Subject: Four-cup egg poacher pan

Our customers like poached eggs but lose half of them in the water. Please design a four-cup egg poacher pan for home kitchens: a covered pan in which each egg steams in its own cup above boiling water. We expect to sell 50,000 a year.

Each cup has to hold a large egg, so at least 55 mL. With 250 mL of water in the pan, the cups must hang at least 10 mm above it. The cook wants to lift out one egg at a time or all four together, and to see how they are doing without opening the pan. The lid must shut without touching anything inside, whichever way round it goes on, and steam must leave away from the hand that holds it. With the cups out, people will fry in the pan.

It has to work on gas, electric and induction hobs; induction needs a magnetic base at least 120 mm across. The mouth should be 200 to 203 mm inside, to take standard 20 cm lids. Covered, the pan may be 140 mm high at most. With four 70 g eggs in and no water, the set may weigh 1.8 kg at most. The bare, empty pan must not tip under its own handle.

The handle must take 100 N pressed down at its middle without a lasting bend, and hang on a hook up to 12 mm thick. After seven minutes of steaming, bare fingers must be able to hold the handle, and briefly whatever lifts the lid and the cups.

It is washed by hand and often left to soak, so nothing that people hold may take in water. Surfaces that touch food must meet Regulation (EC) 1935/2004, and any nonstick must be free of PTFE.

## Design

## What the brief comes down to

Full of eggs and water, the set weighs nearly 1.9 kg, or 19 N in the hand. The 100 N press therefore governs the handle. It acts 212 mm from the pan's axis, 106 mm beyond the grip's root, and bends the root with 10.6 N m.

The harder problem is room: four cups, something to lift each by, a steam path and a lid, all in a mouth of about 200 mm.

## Four cups and five knobs in a 202 mm mouth

| Way to hold and lift the eggs | Result |
|---|---|
| One sheet with four pressed pockets | No egg comes out alone |
| Loose cups, knobs toward the middle | Knob centres 13 mm from the axis; 19 mm knobs hit the centre one |
| Loose cups, knobs outward | Knob centres 100 mm from the axis, where the lid's skirt has to go |
| **Loose cups, knobs between neighbours** | Knobs 62 mm from the axis, 1.5 mm clear of the next cup in plan |

The cups hang in a lift-out tray, with centres on a 113 mm circle. A fifth knob, in the tray's middle, lifts everything.

The last layout works only if the cups can't turn. Each knob is held by a dome nut under the cup's tab, and the nut's round end drops 4.3 mm below the tray's upper face into a 7.2 mm key hole. Turned any other way, the cup stands tilted on its nut, plainly not home.

The cup is 73 mm over its rim, in a 66 mm opening. The bowl has 1.1 mm of clearance there. It holds about 67 mL filled to 2 mm below the rim: a 78 mL cone, less 5 for the rounded heel and 6 for the top.

The tray's floor lies 8.5 mm below its flange, so its wall centres it in the pan and the lid in it. Four 6 mm holes between the cups let steam up and condensate back. Each tab's edge covers about 0.4 mm of one.

## How deep a pan

250 mL spreads over about 259 cm² and stands 9.7 mm deep, its surface 12.5 mm above the hob. In a 59 mm pan the cups' undersides are at 28.4 mm, 16 mm clear. A 75 mm pan would bring the covered height to 139 mm, with no slack, for depth that poaching doesn't use.

## A light body that induction can heat

A 1 mm stainless body with a 4 mm aluminium capsule and a magnetic cover weighs about 0.78 kg (0.51 + 0.19 + 0.08). The same body in 2.5 mm aluminium with a thin magnetic disc weighs 0.50 kg. Steel would take the set to about 1.9 kg, over the limit, so the body is aluminium.

The disc is 150 mm of 0.6 mm stainless 430 with 127 holes. The bare pan is struck onto it. Floor metal fills the holes, which widen downward, and closes round the edge. Coats come after the blow.

## A handle that neither tips the pan nor burns

| Handle | Result |
|---|---|
| Solid steel, same outline | About 0.6 kg; tips the empty pan |
| Phenolic | Good to about 150 °C; gas flames come up the wall beside its root |
| **Hollow, two 1.2 mm stainless shells** | About 0.14 kg; welded shut |

The pan stands on a 76 mm radius. Body and disc hold it down with 0.50 kg × 76 mm = 38 kg·mm; handle and bracket tip it with about 21.

Under 100 N the grip's root (section modulus about 386 mm³) sees 27 MPa. A 3 mm bracket joins it to the wall with two 5 mm rivets, 13.5 mm above the bracket's lower edge. They share 10.9 N m / 13.5 mm = 807 N: 21 MPa each. The bracket bends at about 87 MPa beside the grip. Stainless 304 yields above 200.

Heat fades along the grip over about 42 mm (16 W/mK, 80 mm² of steel, 73 mm of skin losing 10 W/m²K). From a 100 °C root in a 25 °C room, the middle reaches about 31 °C. A thumb rest 30 mm out would reach about 60 °C, and bare steel that hot burns within seconds. It therefore lies 75 mm out, where the same sum gives 25 + 75 × e^(−75/42) = 38 °C, or 46 °C if a gas flame brings the root to 150 °C.

## A lid over the knobs

The eggs must be seen, so the lid is glass. The cups' knobs stand 14 mm above the tray's flange, so a flat pane would hit them and the glass is domed. A steel rim protects its edge, and its skirt drips condensate into the tray. The vent is 75 mm from the axis; the lid knob's edge is at 26.5 mm.

One M5 screw pulls the lid knob onto a conical base, whose 66 mm edge bears on a silicone gasket. A silicone seal fills the hole in the glass, so no steel of the knob touches it.

The small knobs sit in the steam and come out at nearly 100 °C, too hot for bare fingers even briefly. The set needs a lifter, kept outside the pan, that grips them under the head and holds a cup level; its shape has to be worked out, and it adds a piece.

## Pieces at 50,000 sets a year

That is 200,000 cups and 250,000 small knobs, enough for hard tools throughout.

| Piece | Material | Process and what it asks |
|---|---|---|
| Pan | Aluminium 3003, 2.5 mm | Deep drawn; large heel radius, rivet holes pierced afterwards; anodised, ceramic nonstick inside |
| Induction disc | Stainless 430, 0.6 mm | Perforated, countersunk, blanked |
| Tray | Aluminium 5052, 1.2 mm | Drawn, then pierced; 13.9 mm webs between openings; anodised |
| Cups | Aluminium 3003, 0.8 mm | Drawn, edge turned down; sloping wall; ceramic nonstick |
| Grip halves, bracket | Stainless 304, 1.2 and 3 mm | Pressed, welded, polished; edges must meet all round |
| Small knobs | Aluminium 6061 | Turned from bar, tapped for a stud; anodised |
| Lid rim | Stainless 304, 0.5 mm | Drawn ring, curled, rolled over the glass |
| Lid knob shell, cap, base | Stainless 304, 0.8, 0.8 and 0.6 mm | Drawn; each shape opens toward the punch |
| Vent eyelet | Stainless 304, 0.4 mm | Drawn tube, flared in place |
| Gasket, seal | Silicone | Compression moulded |
| Lifter | Open | Shape to be worked out first |

Bought: the tempered glass, 210 × 4 mm, drilled before tempering; rivets; M4 studs and dome nuts; M5 screw, washer and weld nut.

## Order of assembly

1. Strike the pan onto its disc, then coat it.
2. Weld grip and bracket, polish, and rivet to the pan.
3. Screw the studs into the small knobs, and fix these to tray and cups with the dome nuts.
4. Close the rim on the glass and flare the eyelet.
5. Weld nut and cap into the lid knob. Stack gasket, base and knob; tighten the screw from below through washer and seal.
6. Seat tray, cups and lid.

## Check against the brief

| Target | Verdict |
|---|---|
| 55 mL a cup | Met: about 67 mL |
| Cups 10 mm above 250 mL | Met: 16 mm |
| One egg or all four; eggs visible | Lifting open while the lifter is missing: each cup's knob is off to one side, so the lifter must hold a full cup level against about 0.04 N m; the view through misted glass to be tested |
| Lid touches nothing | Met: with all play taken up, about 2.6 mm from vent to knob and 1.9 mm from skirt to cups |
| Steam away from the hand | Met for the fingers: vent 75 mm out, 48 mm beyond the knob's edge. Not for a wrist that lies over the vent, as the lid goes on any way round; it needs a mark for the hand's side |
| Frying | Met: 155 mm flat floor, nonstick |
| Magnetic base 120 mm | Met: 150 mm |
| Gas, electric and induction hobs | To be tested on each. The bonded floor bows when hot, because steel and aluminium expand differently. The holes lessen it, but the bow is still to be worked out, and the disc changed if the floor loses contact with an electric hob |
| Mouth 200 to 203 mm | Met: 202 mm |
| Height 140 mm | Met: 123 mm |
| 1.8 kg with eggs | Met: about 1.65 kg; to be weighed again with the lifter |
| Bare pan doesn't tip | Met: 38 against 21 kg·mm |
| 100 N on the handle | Met by calculation for grip, bracket and rivets; denting of the pan wall to be tested |
| 12 mm hook | Met: 16 mm hole |
| Bare fingers | Missed at the small knobs until there is a lifter; thumb rest 38 °C by calculation, 46 °C over a gas flame; steel lid knob in doubt; all to be tested |
| No water taken in | Grip is welded shut. To be soak tested: the lid knob, as its joint with the base is only clamped, and the small knobs, round their studs |
| Food contact, no PTFE | Nonstick is PTFE-free; compliance to be tested |

Trade-offs I accept:
- The long handle makes the pan 436 mm overall, which is a lot of cupboard for a 20 cm pan.
- The drawn rim has no joint, but most of its blank is scrap.

One I don't accept: phenolic small knobs would be safe only while the pan doesn't boil dry, and a forgotten pan will. They are anodised aluminium, 7 g each and about 0.01 kg more in all, still to be proved with their nuts in a dry pan on full heat until the nonstick is spoilt. Solid steel ones, 21 g each, would tip an empty cup off the 16 mm radius it stands on; the aluminium ones put its balance nearly 16 mm off centre, so an empty cup barely stands, if at all, which is to be checked.

The model that follows doesn't have the lifter. That holds up its release, because without one the small knobs burn the hand.

design.py (build123d, millimetres) builds the pieces and their assembly, and ends with product, the parts list, where each made piece names the folder of its shop programs. Its other words: bodies: what moves as one, the first standing still; joins: how the copies of a body hold; joints: a tree, each at 0 in the pose drawn; after: joints that move first; loose: taken away before the rest moves; order: each copy with the way it comes from, and how far; show: about six seconds of the product at work; set: formed after fitting; prop: only held or worked on; carries: the load of its use; yearly: how many are made in a year; spec: the ratings, loads, sizes and flows of such a product; turn: leaves its place by turning.

FILE: design.py
from math import atan, cos, radians, sin, sqrt, tan

from build123d import *


# Induction disc, impact bonded: it sinks into the plain floor, whose metal fills its holes and closes round its edge, flush
DISC_D, DISC_T, DISC_SINK, DISC_BORDER = 150, 0.6, 0.25, 1
PERF_D, PERF_SINK_D = 7, 7.8
PERF_PITCH, PERF_RINGS = 11.5, 6

# Pan
MOUTH_D, LIP_D, PAN_H, PAN_T = 202, 216, 59, 2.5
HEEL_R, LIP_BEND = 26, 2.5
WALL_R = MOUTH_D / 2 + PAN_T
FLOOR_Z = DISC_T - DISC_SINK

# Handle bracket and rivets
BRACKET_W, BRACKET_H, BRACKET_T, BRACKET_CORNER = 62, 27, 3, 10
BRACKET_Z = 40.5
RIVET_D, RIVET_HOLE, RIVET_SPREAD = 5, 5.2, 11.5  # spread: degrees to each side
RIVET_GRIP = PAN_T + BRACKET_T + 0.1

# Hollow grip, welded watertight: seam height, width and depth at even steps from the root
GRIP_T, GRIP_X, GRIP_STEP = 1.2, 100, 22.5
GRIP = [(40.5, 25, 18), (52, 25, 19), (59, 25.5, 19.5), (63.5, 26, 20), (67.5, 26.5, 20),
        (71, 27, 19.5), (74, 27, 18), (76.5, 27, 14.5), (77.5, 27.5, 9), (76.5, 28, 5.5)]
EYE_D, EYE_RUN, EYE_DROOP = 16, 12, 6
WELD_GAP, SEAM_LAND = 0.15, 0.25  # root gap of the butt welds, and the straight wall beside it
THUMB_X, THUMB_Z, THUMB_TILT, THUMB_R = 181.5, 74.3, 10, 70  # floor of the thumb rest, 75 mm out from the hot root

# Tray
TRAY_T, TRAY_DEPTH, TRAY_BEND = 1.2, 8.5, 2
TRAY_R = MOUTH_D / 2 - 0.5
TRAY_TOP = PAN_H + TRAY_T
TRAY_FLOOR = TRAY_TOP - TRAY_DEPTH
CUPS, CUP_CIRCLE, CUP_TURN, OPENING_D = 4, 113, -12, 66
STEAM_D, STEAM_CIRCLE = 6, 142
KEY_D = 7.2  # under each tab: the knob's dome nut drops in, so a cup seats only with its knob under the high part of the lid

# Cup
CUP_D, CUP_T, CUP_RIM, CUP_BEND = 73, 0.8, 4.5, 2
BOWL_D = 64.5
BOWL_DEPTH, BOWL_DRAFT, BOWL_HEEL = 27, 8, 14
TAB_R, TAB_REACH, TAB_TURN = 7, 43.5, 105

# Small knob, turned from bar and tapped for an M4 stud
KNOB_D, KNOB_H, KNOB_CROWN, CROWN_R, KNOB_EDGE = 19, 18, 4.5, 12, 1.5
STEM_D, STEM_H, STEM_DRAFT, NECK_R = 12, 10, 1.5, 3
STUD_L, STUD_OUT, TAP_DEPTH = 12, 5, 8
M4, M4_HOLE = 4, 4.5  # ISO 273 hole
DOME_NUT_AF, DOME_NUT_HEX, DOME_NUT_D, DOME_NUT_H, DOME_NUT_THREAD = 7, 3.2, 6.5, 8, 5.5  # DIN 1587 M4

# Lid; z = 0 is the shoulder that it sits on
LID_D, RIM_T, RIM_BEND, RIM_LAP = 211, 0.5, 2, 4
SKIRT_R = TRAY_R - TRAY_T - 0.75
SKIRT_H, BEAD_R, BEAD_ARC = 6, 1.25, 300  # the skirt's edge is curled in, to a closed bead
GLASS_T, GLASS_HOLE = 4, 9
DOME_H, DOME_R, DOME_FLAT, DOME_SLOPE, BRIM_BEND = 29.5, 160, 15, 32, 4
VENT_D, VENT_FLANGE_D, VENT_T, VENT_HOLE = 6, 10, 0.4, 6.4
VENT_ANGLE, VENT_TURN = 22, 50  # down the dome, clear of the hand, and round it

# Lid knob; one screw pulls it down on its base, and the base on a gasket on the glass
BASE_D, BASE_H, BASE_T, BASE_EDGE, BASE_BEND = 66, 11, 0.6, 2, 1.8
GRAB_D, GRAB_H, GRAB_T, GRAB_BEND = 53, 16.5, 0.8, 2
WAIST_D, FLARE_D, FLARE_H, FLARE_R = 25, 29, 7.5, 10
CAP_H, CAP_R = 5.5, 60
M5, M5_HOLE, M5_L, M5_HEAD_D, M5_HEAD_H = 5, 5.5, 25, 9.5, 3.7  # ISO 7045 screw in an ISO 273 hole
NUT_AF, NUT_H, PILOT_D, PILOT_H, NUT_HOLE = 10, 4, 6.8, 0.6, 7  # DIN 929 weld nut M5
WASHER_D, WASHER_BORE, WASHER_T = 15, 5.3, 1.2  # DIN 9021 washer M5
# Seal (70 Shore A) under the glass, its neck in the hole; gasket (40 Shore A) under the base's edge; both at their free sizes
SEAL_D, SEAL_T, SEAL_NECK, SQUEEZE = 15, 2, 3.5, 0.4
GASKET_W, GASKET_FOOT = 2.5, 1.4

# Egg, which the cup only holds
EGG_DROP, YOLK_D, YOLK_H = 2, 36, 3

LEAN, LEAN_OUT = 21, 153

ON_FLOOR = (Align.CENTER, Align.CENTER, Align.MIN)

# One face of each round piece: (r, z) at the ends, (r, z, radius) at the bends
PAN = [(0, FLOOR_Z), (WALL_R, FLOOR_Z, HEEL_R), (WALL_R, PAN_H - PAN_T, LIP_BEND), (LIP_D / 2, PAN_H - PAN_T)]
TRAY = [(0, -TRAY_T), (TRAY_R, -TRAY_T, TRAY_BEND + TRAY_T), (TRAY_R, TRAY_DEPTH - TRAY_T, TRAY_BEND),
        (LIP_D / 2, TRAY_DEPTH - TRAY_T)]
BOWL = [(0, CUP_RIM - BOWL_DEPTH), (BOWL_D / 2 - BOWL_DEPTH * tan(radians(BOWL_DRAFT)), CUP_RIM - BOWL_DEPTH, BOWL_HEEL),
        (BOWL_D / 2, CUP_RIM, CUP_BEND), (CUP_D / 2 - CUP_BEND - 0.2, CUP_RIM)]
RIM_H = GLASS_T + 2 * RIM_T
RIM = [(SKIRT_R, BEAD_R - SKIRT_H), (SKIRT_R, 0, RIM_BEND),
       (LID_D / 2, 0, RIM_BEND), (LID_D / 2, RIM_H, RIM_BEND), (LID_D / 2 - RIM_LAP, RIM_H)]
DOME_KNEE = DOME_FLAT + DOME_R * tan(radians(DOME_SLOPE / 2))
DOME = [(GLASS_HOLE / 2, DOME_H), (DOME_KNEE, DOME_H, DOME_R),
        (DOME_KNEE + (DOME_H - RIM_H + RIM_T) / tan(radians(DOME_SLOPE)), RIM_H - RIM_T, BRIM_BEND), (LID_D / 2 - RIM_T, RIM_H - RIM_T)]
VENT_GRIP = GLASS_T + 0.1
VENT = [(VENT_FLANGE_D / 2, 0), (VENT_D / 2, 0, VENT_T), (VENT_D / 2, -VENT_GRIP, VENT_T), (VENT_FLANGE_D / 2 - 0.5, -VENT_GRIP)]
BASE = [(0, BASE_H), (WAIST_D / 2, BASE_H, BASE_BEND), (BASE_D / 2, BASE_EDGE, BASE_BEND), (BASE_D / 2, 0)]
GRAB = [(0, 0), (WAIST_D / 2, 0, GRAB_BEND), (FLARE_D / 2, FLARE_H, FLARE_R), (GRAB_D / 2, GRAB_H - 1.2, GRAB_BEND), (GRAB_D / 2, GRAB_H)]
CAP = [(0, CAP_H), (GRAB_D / 4, CAP_H, CAP_R), (GRAB_D / 2, 1.6, GRAB_BEND), (GRAB_D / 2, 0)]


def outline(rows):
    """The line through rows, rounded at each bend."""
    with BuildLine() as line:
        FilletPolyline([row[:2] for row in rows], radius=[row[2] for row in rows[1:-1]])
    return line.wire()


def shape(rows):
    """The face inside rows, closed from the last to the first."""
    with BuildSketch() as face:
        with BuildLine():
            add(outline(rows))
            Line(rows[-1], rows[0])
        make_face()
    return face.sketch


def wall(rows, thickness):
    """Section of a sheet that lies left of rows, or right of them if thickness is negative."""
    with BuildSketch(Plane.XZ) as section:
        with BuildLine():
            add(outline(rows))
            offset(amount=abs(thickness), side=Side.LEFT if thickness > 0 else Side.RIGHT)
        make_face()
    return section.sketch


def perforations():
    return [(0, 0)] + [(at.position.X, at.position.Y) for ring in range(1, PERF_RINGS + 1)
                       for at in PolarLocations(ring * PERF_PITCH, 6 * ring).local_locations]


def rivet_places():
    """On the bracket's outer face, z pointing out of the pan."""
    return [Rot(0, 0, side * RIVET_SPREAD) * Pos(WALL_R + BRACKET_T, 0, BRACKET_Z) * Rot(0, 90, 0) for side in (-1, 1)]


def make_induction_disc():
    with BuildPart() as disc:
        Cylinder(DISC_D / 2, DISC_T, align=ON_FLOOR)
        with Locations(*[Pos(at) * Rot(180, 0, 0) for at in perforations()]):
            CounterSinkHole(PERF_D / 2, PERF_SINK_D / 2, 2 * DISC_T, 90)
    return disc.part


def drawn_pan(rows):
    with BuildPart() as pan:
        revolve(wall(rows, PAN_T), Axis.Z)
        with Locations(*rivet_places()):
            Cylinder(RIVET_HOLE / 2, 3 * RIVET_GRIP, mode=Mode.SUBTRACT)
    return pan.part


def make_pan():
    shell, disc = drawn_pan(PAN), make_induction_disc()
    with BuildPart() as pan:
        add(shell)
        Cone(DISC_D / 2 + DISC_BORDER, DISC_D / 2 + 2 * DISC_BORDER, FLOOR_Z, align=ON_FLOOR)
        add(disc, mode=Mode.SUBTRACT)
    return pan.part


def make_bracket():
    with BuildPart() as bracket:
        with BuildSketch(Plane.YZ):
            with Locations((0, BRACKET_Z)):
                RectangleRounded(BRACKET_W, BRACKET_H, BRACKET_CORNER)
        extrude(amount=LIP_D / 2)
        Cylinder(WALL_R + BRACKET_T, PAN_H, align=ON_FLOOR, mode=Mode.INTERSECT)
        Cylinder(WALL_R, PAN_H, align=ON_FLOOR, mode=Mode.SUBTRACT)
        with Locations(*rivet_places()):
            Cylinder(RIVET_HOLE / 2, 3 * RIVET_GRIP, mode=Mode.SUBTRACT)
    return bracket.part


def grip_planes():
    """The planes of the grip's sections, y up; the last leans with the drooping tip."""
    planes = [Plane((GRIP_X + k * GRIP_STEP, 0, row[0]), (0, 1, 0), (1, 0, 0)) for k, row in enumerate(GRIP)]
    return [*planes[:-1], planes[-1].rotated((0, EYE_DROOP, 0))]


def grip_body(side, inset, past):
    """Half of the grip, above (1) or below (-1) the seam, inset from its skin and run on past the seam."""
    planes = [Plane(plane.origin, side * plane.x_dir, plane.z_dir) for plane in grip_planes()]
    eye = planes[-1].offset(EYE_RUN)
    with BuildPart() as body:
        for plane, (_, width, depth) in zip(planes, GRIP):
            half, top, corner = width / 2 - inset, depth / 2 - inset, depth / 2 - inset - SEAM_LAND
            with BuildSketch(plane) as section:
                add(shape([(half, -past), (half, top, corner), (-half, top, corner), (-half, -past)]))
        loft()
        extrude(section.sketch, EYE_RUN, dir=eye.z_dir)
        with BuildSketch(eye):
            add(shape([(0, -past), (-half, -past, 0), (-half, top, corner), (0, top)]))
        revolve(axis=Axis(eye.origin, eye.y_dir), revolution_arc=180)
        # Hanging hole, its edge plunged to the seam
        r = EYE_D / 2 + inset
        with BuildSketch(eye):
            add(shape([(0, -past - 1), (r, -past - 1, 0), (r, top, corner), (r + corner + 0.1, top, 0), (r + corner + 0.1, depth, 0), (0, depth)]))
        revolve(axis=Axis(eye.origin, eye.y_dir), mode=Mode.SUBTRACT)
        if side > 0:
            with Locations(Pos(THUMB_X, 0, THUMB_Z) * Rot(0, -THUMB_TILT, 0) * Pos(0, 0, THUMB_R) * Rot(90, 0, 0)):
                Sphere(THUMB_R + inset, mode=Mode.SUBTRACT)
    return body.part


def grip_shell(side):
    skin, room = grip_body(side, 0, -WELD_GAP / 2), grip_body(side, GRIP_T, 1)
    with BuildPart() as shell:
        add(skin)
        add(room, mode=Mode.SUBTRACT)
        Cylinder(WALL_R + BRACKET_T, 4 * PAN_H, mode=Mode.SUBTRACT)
    return shell.part


def make_grip_top():
    return grip_shell(1)


def make_grip_bottom():
    return grip_shell(-1)


def cup_places():
    return PolarLocations(CUP_CIRCLE / 2, CUPS, CUP_TURN).local_locations


def key_places():
    return [at * Rot(0, 0, TAB_TURN) * Pos(TAB_REACH, 0) for at in cup_places()]


def steam_places():
    return PolarLocations(STEAM_CIRCLE / 2, CUPS, CUP_TURN + 180 / CUPS).local_locations


def make_tray():
    with BuildPart() as tray:
        revolve(wall(TRAY, TRAY_T), Axis.Z)
        Hole(M4_HOLE / 2)
        with Locations(*cup_places()):
            Hole(OPENING_D / 2)
        with Locations(*key_places()):
            Hole(KEY_D / 2)
        with Locations(*steam_places()):
            Hole(STEAM_D / 2)
    return tray.part


def teardrop(inset):
    """The cup's rim with its tab, seen from above."""
    r, tip = CUP_D / 2 - inset, TAB_R - inset
    s = (r - tip) / TAB_REACH
    c = sqrt(1 - s * s)
    with BuildSketch() as plan:
        Circle(r)
        with Locations((TAB_REACH, 0)):
            Circle(tip)
        Polygon((r * s, -r * c), (TAB_REACH + tip * s, -tip * c), (TAB_REACH + tip * s, tip * c), (r * s, r * c), align=None)
    return plan.sketch


def make_cup():
    with BuildPart() as hollow:
        extrude(teardrop(CUP_T), CUP_RIM - CUP_T)
        fillet(hollow.edges().group_by(Axis.Z)[-1], CUP_BEND - CUP_T)
    with BuildPart() as cup:
        extrude(teardrop(0), CUP_RIM)
        fillet(cup.edges().group_by(Axis.Z)[-1], CUP_BEND)
        add(hollow.part, mode=Mode.SUBTRACT)
        Hole(BOWL[-1][0])
        revolve(wall(BOWL, -CUP_T), Axis.Z)
        with Locations((TAB_REACH, 0)):
            Hole(M4_HOLE / 2)
    return cup.part


def make_knob():
    neck, widest = STEM_D / 2 + STEM_H * tan(radians(STEM_DRAFT)), KNOB_H - KNOB_CROWN
    with BuildPart() as knob:
        with BuildSketch(Plane.XZ):
            add(shape([(0, 0), (STEM_D / 2, 0, 0), (neck, STEM_H, NECK_R), (KNOB_D / 2, widest - 1, KNOB_EDGE),
                       (KNOB_D / 2, widest + 1, KNOB_EDGE), (KNOB_D / 5, KNOB_H, CROWN_R), (0, KNOB_H)]))
        revolve(axis=Axis.Z)
        Cylinder(M4 / 2, TAP_DEPTH, align=ON_FLOOR, mode=Mode.SUBTRACT)
    return knob.part


def make_stud():
    with BuildPart() as stud:
        with Locations((0, 0, -STUD_OUT)):
            Cylinder(M4 / 2, STUD_L, align=ON_FLOOR)
    return stud.part


def make_dome_nut():
    with BuildPart() as nut:
        Cylinder(DOME_NUT_D / 2, DOME_NUT_H - DOME_NUT_D / 2, align=ON_FLOOR)
        with Locations((0, 0, DOME_NUT_H - DOME_NUT_D / 2)):
            Sphere(DOME_NUT_D / 2)
        with BuildSketch():
            RegularPolygon(DOME_NUT_AF / 2, 6, major_radius=False)
        extrude(amount=DOME_NUT_HEX)
        Cylinder(M4 / 2, DOME_NUT_THREAD, align=ON_FLOOR, mode=Mode.SUBTRACT)
    return nut.part


def make_rim():
    with BuildPart() as rim:
        revolve(wall(RIM, RIM_T), Axis.Z)
        with BuildSketch(Plane.XZ):
            with BuildLine():
                CenterArc((SKIRT_R - BEAD_R, BEAD_R - SKIRT_H), BEAD_R, 360 - BEAD_ARC, BEAD_ARC)
                offset(amount=RIM_T, side=Side.LEFT)
            make_face()
        revolve(axis=Axis.Z)
    return rim.part


def vent_place():
    return Rot(0, 0, VENT_TURN) * Pos(DOME_FLAT, 0, DOME_H - DOME_R) * Rot(0, VENT_ANGLE, 0) * Pos(0, 0, DOME_R)


def make_glass():
    with BuildPart() as glass:
        section = wall(DOME, -GLASS_T).face()
        revolve(section.fillet_2d(RIM_BEND - RIM_T, section.vertices().sort_by(Axis.X)[-2:]), Axis.Z)
        with Locations(vent_place()):
            CounterSinkHole(VENT_HOLE / 2, VENT_HOLE / 2 + 0.3, 2 * GLASS_T, 90)
    return glass.part


def make_eyelet():
    with BuildPart() as eyelet:
        revolve(wall(VENT, -VENT_T), Axis.Z)
    return eyelet.part


def make_knob_base():
    with BuildPart() as base:
        revolve(wall(BASE, -BASE_T), Axis.Z)
        Hole(M5_HOLE / 2)
    return base.part


def make_knob_shell():
    with BuildPart() as shell:
        revolve(wall(GRAB, GRAB_T), Axis.Z)
        Hole(NUT_HOLE / 2)
    return shell.part


def make_knob_cap():
    with BuildPart() as cap:
        revolve(wall(CAP, -GRAB_T), Axis.Z)
    return cap.part


def make_weld_nut():
    with BuildPart() as nut:
        with BuildSketch():
            RegularPolygon(NUT_AF / 2, 6, major_radius=False)
        extrude(amount=NUT_H)
        Cylinder(PILOT_D / 2, 2 * PILOT_H)
        Hole(M5 / 2)
    return nut.part


def make_washer():
    with BuildPart() as washer:
        Cylinder(WASHER_D / 2, WASHER_T, align=ON_FLOOR)
        Hole(WASHER_BORE / 2)
    return washer.part


def make_seal():
    with BuildPart() as seal:
        Cylinder(SEAL_D / 2, SEAL_T, align=ON_FLOOR)
        Cylinder(GLASS_HOLE / 2, SEAL_T + SEAL_NECK, align=ON_FLOOR)
        Hole(M5 / 2)
    return seal.part


def dome_z(r):
    """Height of the glass's top face."""
    return DOME_H - DOME_R + sqrt(DOME_R**2 - (r - DOME_FLAT)**2)


def make_gasket():
    """It fills the corner of the base, and its foot runs out under the steel edge."""
    outer, inner, skirt = BASE_D / 2, BASE_D / 2 - GASKET_W, BASE_D / 2 - BASE_T
    cone = atan((BASE_H - BASE_EDGE) / (outer - WAIST_D / 2))
    roof = lambda r: BASE_EDGE + (outer - r) * tan(cone) - BASE_T / cos(cone)
    with BuildPart() as gasket:
        with BuildSketch(Plane.XZ):
            add(shape([(inner, dome_z(inner) - dome_z(outer) - GASKET_FOOT), (outer, -GASKET_FOOT, 0), (outer, 0, 0), (skirt, 0, 0),
                       (skirt, roof(skirt), BASE_BEND - BASE_T), (inner, roof(inner))]))
        revolve(axis=Axis.Z)
    return gasket.part


def make_lid_screw():
    """Pan head, cross recess."""
    with BuildPart() as screw:
        Cylinder(M5_HEAD_D / 2, M5_HEAD_H, align=ON_FLOOR)
        fillet(screw.edges().sort_by(Axis.Z)[-1], M5_HEAD_H / 2)
        with Locations((0, 0, -M5_L)):
            Cylinder(M5 / 2, M5_L, align=ON_FLOOR)
        with Locations(*[Pos(0, 0, M5_HEAD_H) * Rot(0, 0, turn) for turn in (0, 90)]):
            Box(M5, M5 / 5, M5_HEAD_H, mode=Mode.SUBTRACT)
    return screw.part


def make_rivet():
    with BuildPart() as rivet:
        with BuildSketch(Plane.XZ):
            with BuildLine():
                head_r, head_h = 0.875 * RIVET_D, 0.6 * RIVET_D
                TangentArc((0, head_h), (head_r, 0), tangent=(1, 0))
                Polyline((head_r, 0), (RIVET_D / 2, 0), (RIVET_D / 2, -RIVET_GRIP), (head_r, -RIVET_GRIP))
                TangentArc((0, -RIVET_GRIP - head_h), (head_r, -RIVET_GRIP), tangent=(1, 0))
                Line((0, head_h), (0, -RIVET_GRIP - head_h))
            make_face()
        revolve(axis=Axis.Z)
    return rivet.part


def make_egg():
    top = CUP_RIM - EGG_DROP
    edge = (BOWL_D / 2 - EGG_DROP * tan(radians(BOWL_DRAFT)), top)
    with BuildPart() as egg:
        with BuildSketch(Plane.XZ):
            with BuildLine():
                add(outline([*BOWL[:2], edge]))
                Line(edge, (YOLK_D / 2, top))
                TangentArc((0, top + YOLK_H), (YOLK_D / 2, top), tangent=(1, 0))
                Line((0, top + YOLK_H), BOWL[0])
            make_face()
        revolve(axis=Axis.Z)
    return egg.part


SIN, COS = sin(radians(LEAN)), cos(radians(LEAN))
LEAN_Z = (SKIRT_R - BEAD_R) * SIN + (SKIRT_H - BEAD_R) * COS + BEAD_R
SEAL_Z = DOME_H - GLASS_T - SEAL_T + SQUEEZE
BASE_Z = dome_z(BASE_D / 2) + GASKET_FOOT - SQUEEZE

if __name__ == "__main__":
    tray = Pos(0, 0, TRAY_FLOOR)
    cups = [tray * at * Rot(0, 0, TAB_TURN) for at in cup_places()]
    knobs = [at * Pos(TAB_REACH, 0, CUP_RIM) for at in cups] + [tray]
    under = [at * Pos(0, 0, -t) * Rot(180, 0, 0) for at, t in zip(knobs, [CUP_T] * CUPS + [TRAY_T])]
    lid = Pos(0, LEAN_OUT, LEAN_Z) * Rot(-LEAN, 0, 0)
    grab = lid * Pos(0, 0, BASE_Z + BASE_H)
    cup, egg, knob, stud, nut, rivet = make_cup(), make_egg(), make_knob(), make_stud(), make_dome_nut(), make_rivet()
    assembly = Compound(children=[
        Location() * make_pan(),  # Pan-1
        Location() * make_induction_disc(),  # Induction disc-1
        Location() * make_bracket(),  # Bracket-1
        Location() * make_grip_top(),  # Grip top-1
        Location() * make_grip_bottom(),  # Grip bottom-1
        *[at * rivet for at in rivet_places()],  # Rivet
        tray * make_tray(),  # Tray-1
        *[at * cup for at in cups],  # Cup
        *[at * egg for at in cups],  # Egg
        *[at * knob for at in knobs],  # Knob
        *[at * stud for at in knobs],  # Stud
        *[at * nut for at in under],  # Dome nut
        lid * make_glass(),  # Glass-1
        lid * make_rim(),  # Rim-1
        lid * vent_place() * make_eyelet(),  # Eyelet-1
        lid * Pos(0, 0, BASE_Z) * make_knob_base(),  # Knob base-1
        grab * make_knob_shell(),  # Knob shell-1
        grab * Pos(0, 0, GRAB_H + WELD_GAP) * make_knob_cap(),  # Knob cap-1
        grab * Pos(0, 0, GRAB_T) * make_weld_nut(),  # Weld nut-1
        lid * Pos(0, 0, BASE_Z) * make_gasket(),  # Gasket-1
        lid * Pos(0, 0, SEAL_Z) * make_seal(),  # Seal-1
        lid * Pos(0, 0, SEAL_Z - WASHER_T) * make_washer(),  # Washer-1
        lid * Pos(0, 0, SEAL_Z - WASHER_T) * Rot(180, 0, 0) * make_lid_screw(),  # Lid screw-1
    ])


def knob_set(k):
    return [f"Knob-{k}", f"Stud-{k}", f"Dome nut-{k}"]

def with_knob(name, sheet, k):
    """Steps that screw a knob to a cup or the tray, and set that in the pan."""
    knob, stud, nut = knob_set(k)
    return [
        {"group": f"knob {k}", "steps": [{"put": [knob]}, {"put": [stud], "from": DOWN, "travel": 12}]},
        {"group": name, "steps": [{"put": [sheet]}, {"put": [f"@knob {k}"], "from": UP, "travel": 20}, {"put": [nut], "from": DOWN, "travel": 40}]},
        {"put": [f"@{name}"], "from": UP, "travel": 60},
    ]


UP, DOWN, LID_UP, LID_DOWN = [0, 0, 1], [0, 0, -1], [0, SIN, COS], [0, -SIN, -COS]
LID_CLEAR, LID_LIFT, TRAY_LIFT, CUP_LIFT = 65, 120, 45, 50
LID_OFF = {"lid.slide": LID_LIFT}
EACH_CUP = range(1, CUPS + 1)
LID_SWING = [0, LEAN_OUT / 2, LEAN_Z - LEAN_OUT / 2 / tan(radians(LEAN / 2))]
ALUMINIUM, TRAY_ALLOY = "aluminium 3003-H14", "aluminium 5052-H32"
STAINLESS, MAGNETIC = "stainless steel 304", "stainless steel 430"
ANODISED, POLISHED = "#434446 anodised", "polished stainless steel"
NONSTICK = "copper paint"  # copper-coloured sol-gel ceramic for food, free of PTFE, sprayed and stoved at 250 C
product = {
    "name": "Four-cup egg poacher pan",
    "yearly": 50000,
    "pieces": {
        "Pan": {"folder": "pan", "material": ALUMINIUM, "finish": ANODISED, "inside": NONSTICK, "set": True},
        "Induction disc": {"folder": "induction_disc", "material": MAGNETIC, "finish": "stainless steel"},
        "Bracket": {"folder": "bracket", "material": STAINLESS, "finish": POLISHED},
        "Grip top": {"folder": "grip_top", "material": STAINLESS, "finish": POLISHED},
        "Grip bottom": {"folder": "grip_bottom", "material": STAINLESS, "finish": POLISHED},
        "Tray": {"folder": "tray", "material": TRAY_ALLOY, "finish": ANODISED},
        "Cup": {"folder": "cup", "material": ALUMINIUM, "finish": NONSTICK},
        "Knob": {"folder": "knob", "material": "aluminium 6061-T6", "finish": ANODISED,
                 "threads": [{"male": False, "d": M4, "pitch": 0.7, "from": [0, 0, 0], "to": [0, 0, TAP_DEPTH]}]},
        "Rim": {"folder": "rim", "material": STAINLESS, "finish": POLISHED, "set": True},
        "Eyelet": {"folder": "eyelet", "material": STAINLESS, "finish": "stainless steel", "set": True},
        "Knob base": {"folder": "knob_base", "material": STAINLESS, "finish": POLISHED},
        "Knob shell": {"folder": "knob_shell", "material": STAINLESS, "finish": POLISHED},
        "Knob cap": {"folder": "knob_cap", "material": STAINLESS, "finish": POLISHED},
        "Seal": {"folder": "seal", "material": "silicone", "finish": "white plastic"},
        "Gasket": {"folder": "gasket", "material": "silicone", "finish": "light grey plastic"},
        "Glass": {"bought": "tempered lid glass 210 x 4, domed and drilled", "material": "glass", "finish": "clear", "grams": 365},
        "Rivet": {"bought": f"RIVET {RIVET_D}x{RIVET_GRIP:g}", "material": STAINLESS, "finish": "stainless steel"},
        "Stud": {"bought": f"headless stud M{M4} x {STUD_L}, hex socket, A2", "material": STAINLESS, "finish": "stainless steel", "grams": 1,
                 "threads": [{"male": True, "d": M4, "pitch": 0.7, "from": [0, 0, 0], "to": [0, 0, end]} for end in (STUD_L - STUD_OUT, -STUD_OUT)]},
        # Studs and screw have a food-grade locking patch that also seals the thread
        "Dome nut": {"bought": f"DIN1587 M{M4}", "material": STAINLESS, "finish": "stainless steel"},
        "Lid screw": {"bought": f"ISO7045 M{M5}x{M5_L}", "material": STAINLESS, "finish": "stainless steel"},
        "Washer": {"bought": "large washer DIN 9021 M5, A2", "material": STAINLESS, "finish": "stainless steel", "grams": 1.5},
        "Weld nut": {"bought": "weld nut DIN 929 M5, A2", "material": STAINLESS, "finish": "stainless steel", "grams": 2,
                     "threads": [{"male": False, "d": M5, "pitch": 0.8, "from": [0, 0, -PILOT_H], "to": [0, 0, NUT_H]}]},
        "Egg": {"bought": "egg, poached", "material": "egg", "finish": "#fbd9a5 plastic", "grams": 70, "prop": True},
    },
    "bodies": {
        "pan": ["Pan-1"],
        "tray": ["Tray-1", *knob_set(CUPS + 1)],
        **{f"cup {k}": [f"Cup-{k}", f"Egg-{k}", *knob_set(k)] for k in EACH_CUP},
        "lid": ["Glass-1", "Rim-1", "Eyelet-1", "Knob base-1", "Knob shell-1", "Knob cap-1", "Weld nut-1",
                "Gasket-1", "Seal-1", "Washer-1", "Lid screw-1"],
    },
    "joins": [
        ["Pan-1", "Induction disc-1", "stake"],  # impact bonded to the bare pan, before the coats
        ["Grip top-1", "Grip bottom-1", "weld"],  # TIG along the seam and round the eye, polished flush
        ["Grip top-1", "Bracket-1", "weld"], ["Grip bottom-1", "Bracket-1", "weld"],  # TIG all round the root; the last 3 mm vent the hollow and are closed once it is cold
        *[[f"Egg-{k}", f"Cup-{k}", "rests"] for k in EACH_CUP],
        ["Rim-1", "Glass-1", "crimp"],
        ["Eyelet-1", "Glass-1", "stake"],
        ["Weld nut-1", "Knob shell-1", "weld"],  # projection weld
        ["Knob cap-1", "Knob shell-1", "weld"],  # TIG round the edge, polished flush
    ],
    "joints": [
        {"name": "lid", "type": "turn-slide", "on": "pan", "moves": "lid", "at": LID_SWING, "axis": UP, "about": [1, 0, 0],
         "range": {"slide": [0, LID_LIFT], "turn": [0, LEAN]}, "loose": True, "after": LID_OFF},
        {"name": "tray", "type": "turn-slide", "on": "pan", "moves": "tray", "at": [0, 0, TRAY_FLOOR], "axis": UP,
         "range": {"slide": [0, TRAY_LIFT], "turn": [-180, 180]}, "loose": True, "after": LID_OFF},
        *[{"name": f"cup {k}", "type": "slide", "on": "tray", "moves": f"cup {k}", "at": [at.position.X, at.position.Y, TRAY_FLOOR],
           "axis": UP, "range": [0, CUP_LIFT], "loose": True, "after": LID_OFF} for k, at in zip(EACH_CUP, cup_places())],
    ],
    "order": [
        {"put": ["Pan-1"]},
        {"put": ["Induction disc-1"], "from": DOWN, "travel": 10},
        {"group": "handle", "steps": [
            {"put": ["Grip bottom-1"]},
            {"put": ["Grip top-1"], "from": UP, "travel": 50},
            {"put": ["Bracket-1"], "from": [-1, 0, 0], "travel": 20}]},
        {"put": ["@handle"], "from": [1, 0, 0], "travel": 30},
        *[{"put": [f"Rivet-{k}"], "from": list(-at.z_axis.direction), "travel": 15} for k, at in enumerate(rivet_places(), 1)],
        *with_knob("tray", "Tray-1", CUPS + 1),
        *[step for k in EACH_CUP for step in with_knob(f"cup {k}", f"Cup-{k}", k)],
        {"put": [f"Egg-{k}" for k in EACH_CUP], "from": UP, "travel": 50},
        {"group": "lid knob", "steps": [
            {"put": ["Knob shell-1"]},
            {"put": ["Weld nut-1"], "from": LID_UP, "travel": 25},
            {"put": ["Knob cap-1"], "from": LID_UP, "travel": 15}]},
        {"group": "lid", "steps": [
            {"put": ["Glass-1"]},
            {"put": ["Rim-1"], "from": LID_DOWN, "travel": 20},
            {"put": ["Eyelet-1"], "from": list((Rot(-LEAN, 0, 0) * vent_place()).z_axis.direction), "travel": 15},
            *[{"put": [name], "from": LID_UP, "travel": 30} for name in ("Gasket-1", "Knob base-1", "@lid knob")],
            *[{"put": [name], "from": LID_DOWN, "travel": 60} for name in ("Seal-1", "Washer-1", "Lid screw-1")]]},
        {"put": ["@lid"], "from": UP, "travel": 100},
    ],
    "carries": [{"on": ["Tray-1"], "newtons": 10}],  # cups, eggs and the shut lid
    "spec": {
        "grams": 1645,
        "loads": [{"on": "Grip top-1", "newtons": 100, "way": DOWN, "at": [GRIP_X + 5 * GRIP_STEP, 0, GRIP[5][0] + GRIP[5][2] / 2]}],
        "hot": {"Induction disc-1": 110},
        "flows": [{"of": "steam", "bar": 0, "in": [0, 0, 15], "out": list(steam_places()[0].position + (0, 0, TRAY_FLOOR - TRAY_T / 2)), "bore": STEAM_D - 1}],
    },
    "show": [
        {"move": {"lid.slide": LID_CLEAR}, "seconds": 0.7},
        {"move": {"lid.turn": LEAN}, "seconds": 0.8},
        {"move": {"lid.slide": TRAY_TOP - LEAN_Z}, "seconds": 1.2},
        {"move": {"lid.slide": LID_CLEAR}, "seconds": 0.8},
        {"move": {**LID_OFF, "lid.turn": 0}, "seconds": 0.7},
        {"move": {"tray.slide": TRAY_LIFT}, "seconds": 0.7},
        {"move": {"tray.slide": 0, f"cup {CUPS}": CUP_LIFT}, "seconds": 0.8},
        {"move": {f"cup {CUPS}": 0, "lid.slide": 0}, "seconds": 0.8},
    ],
}
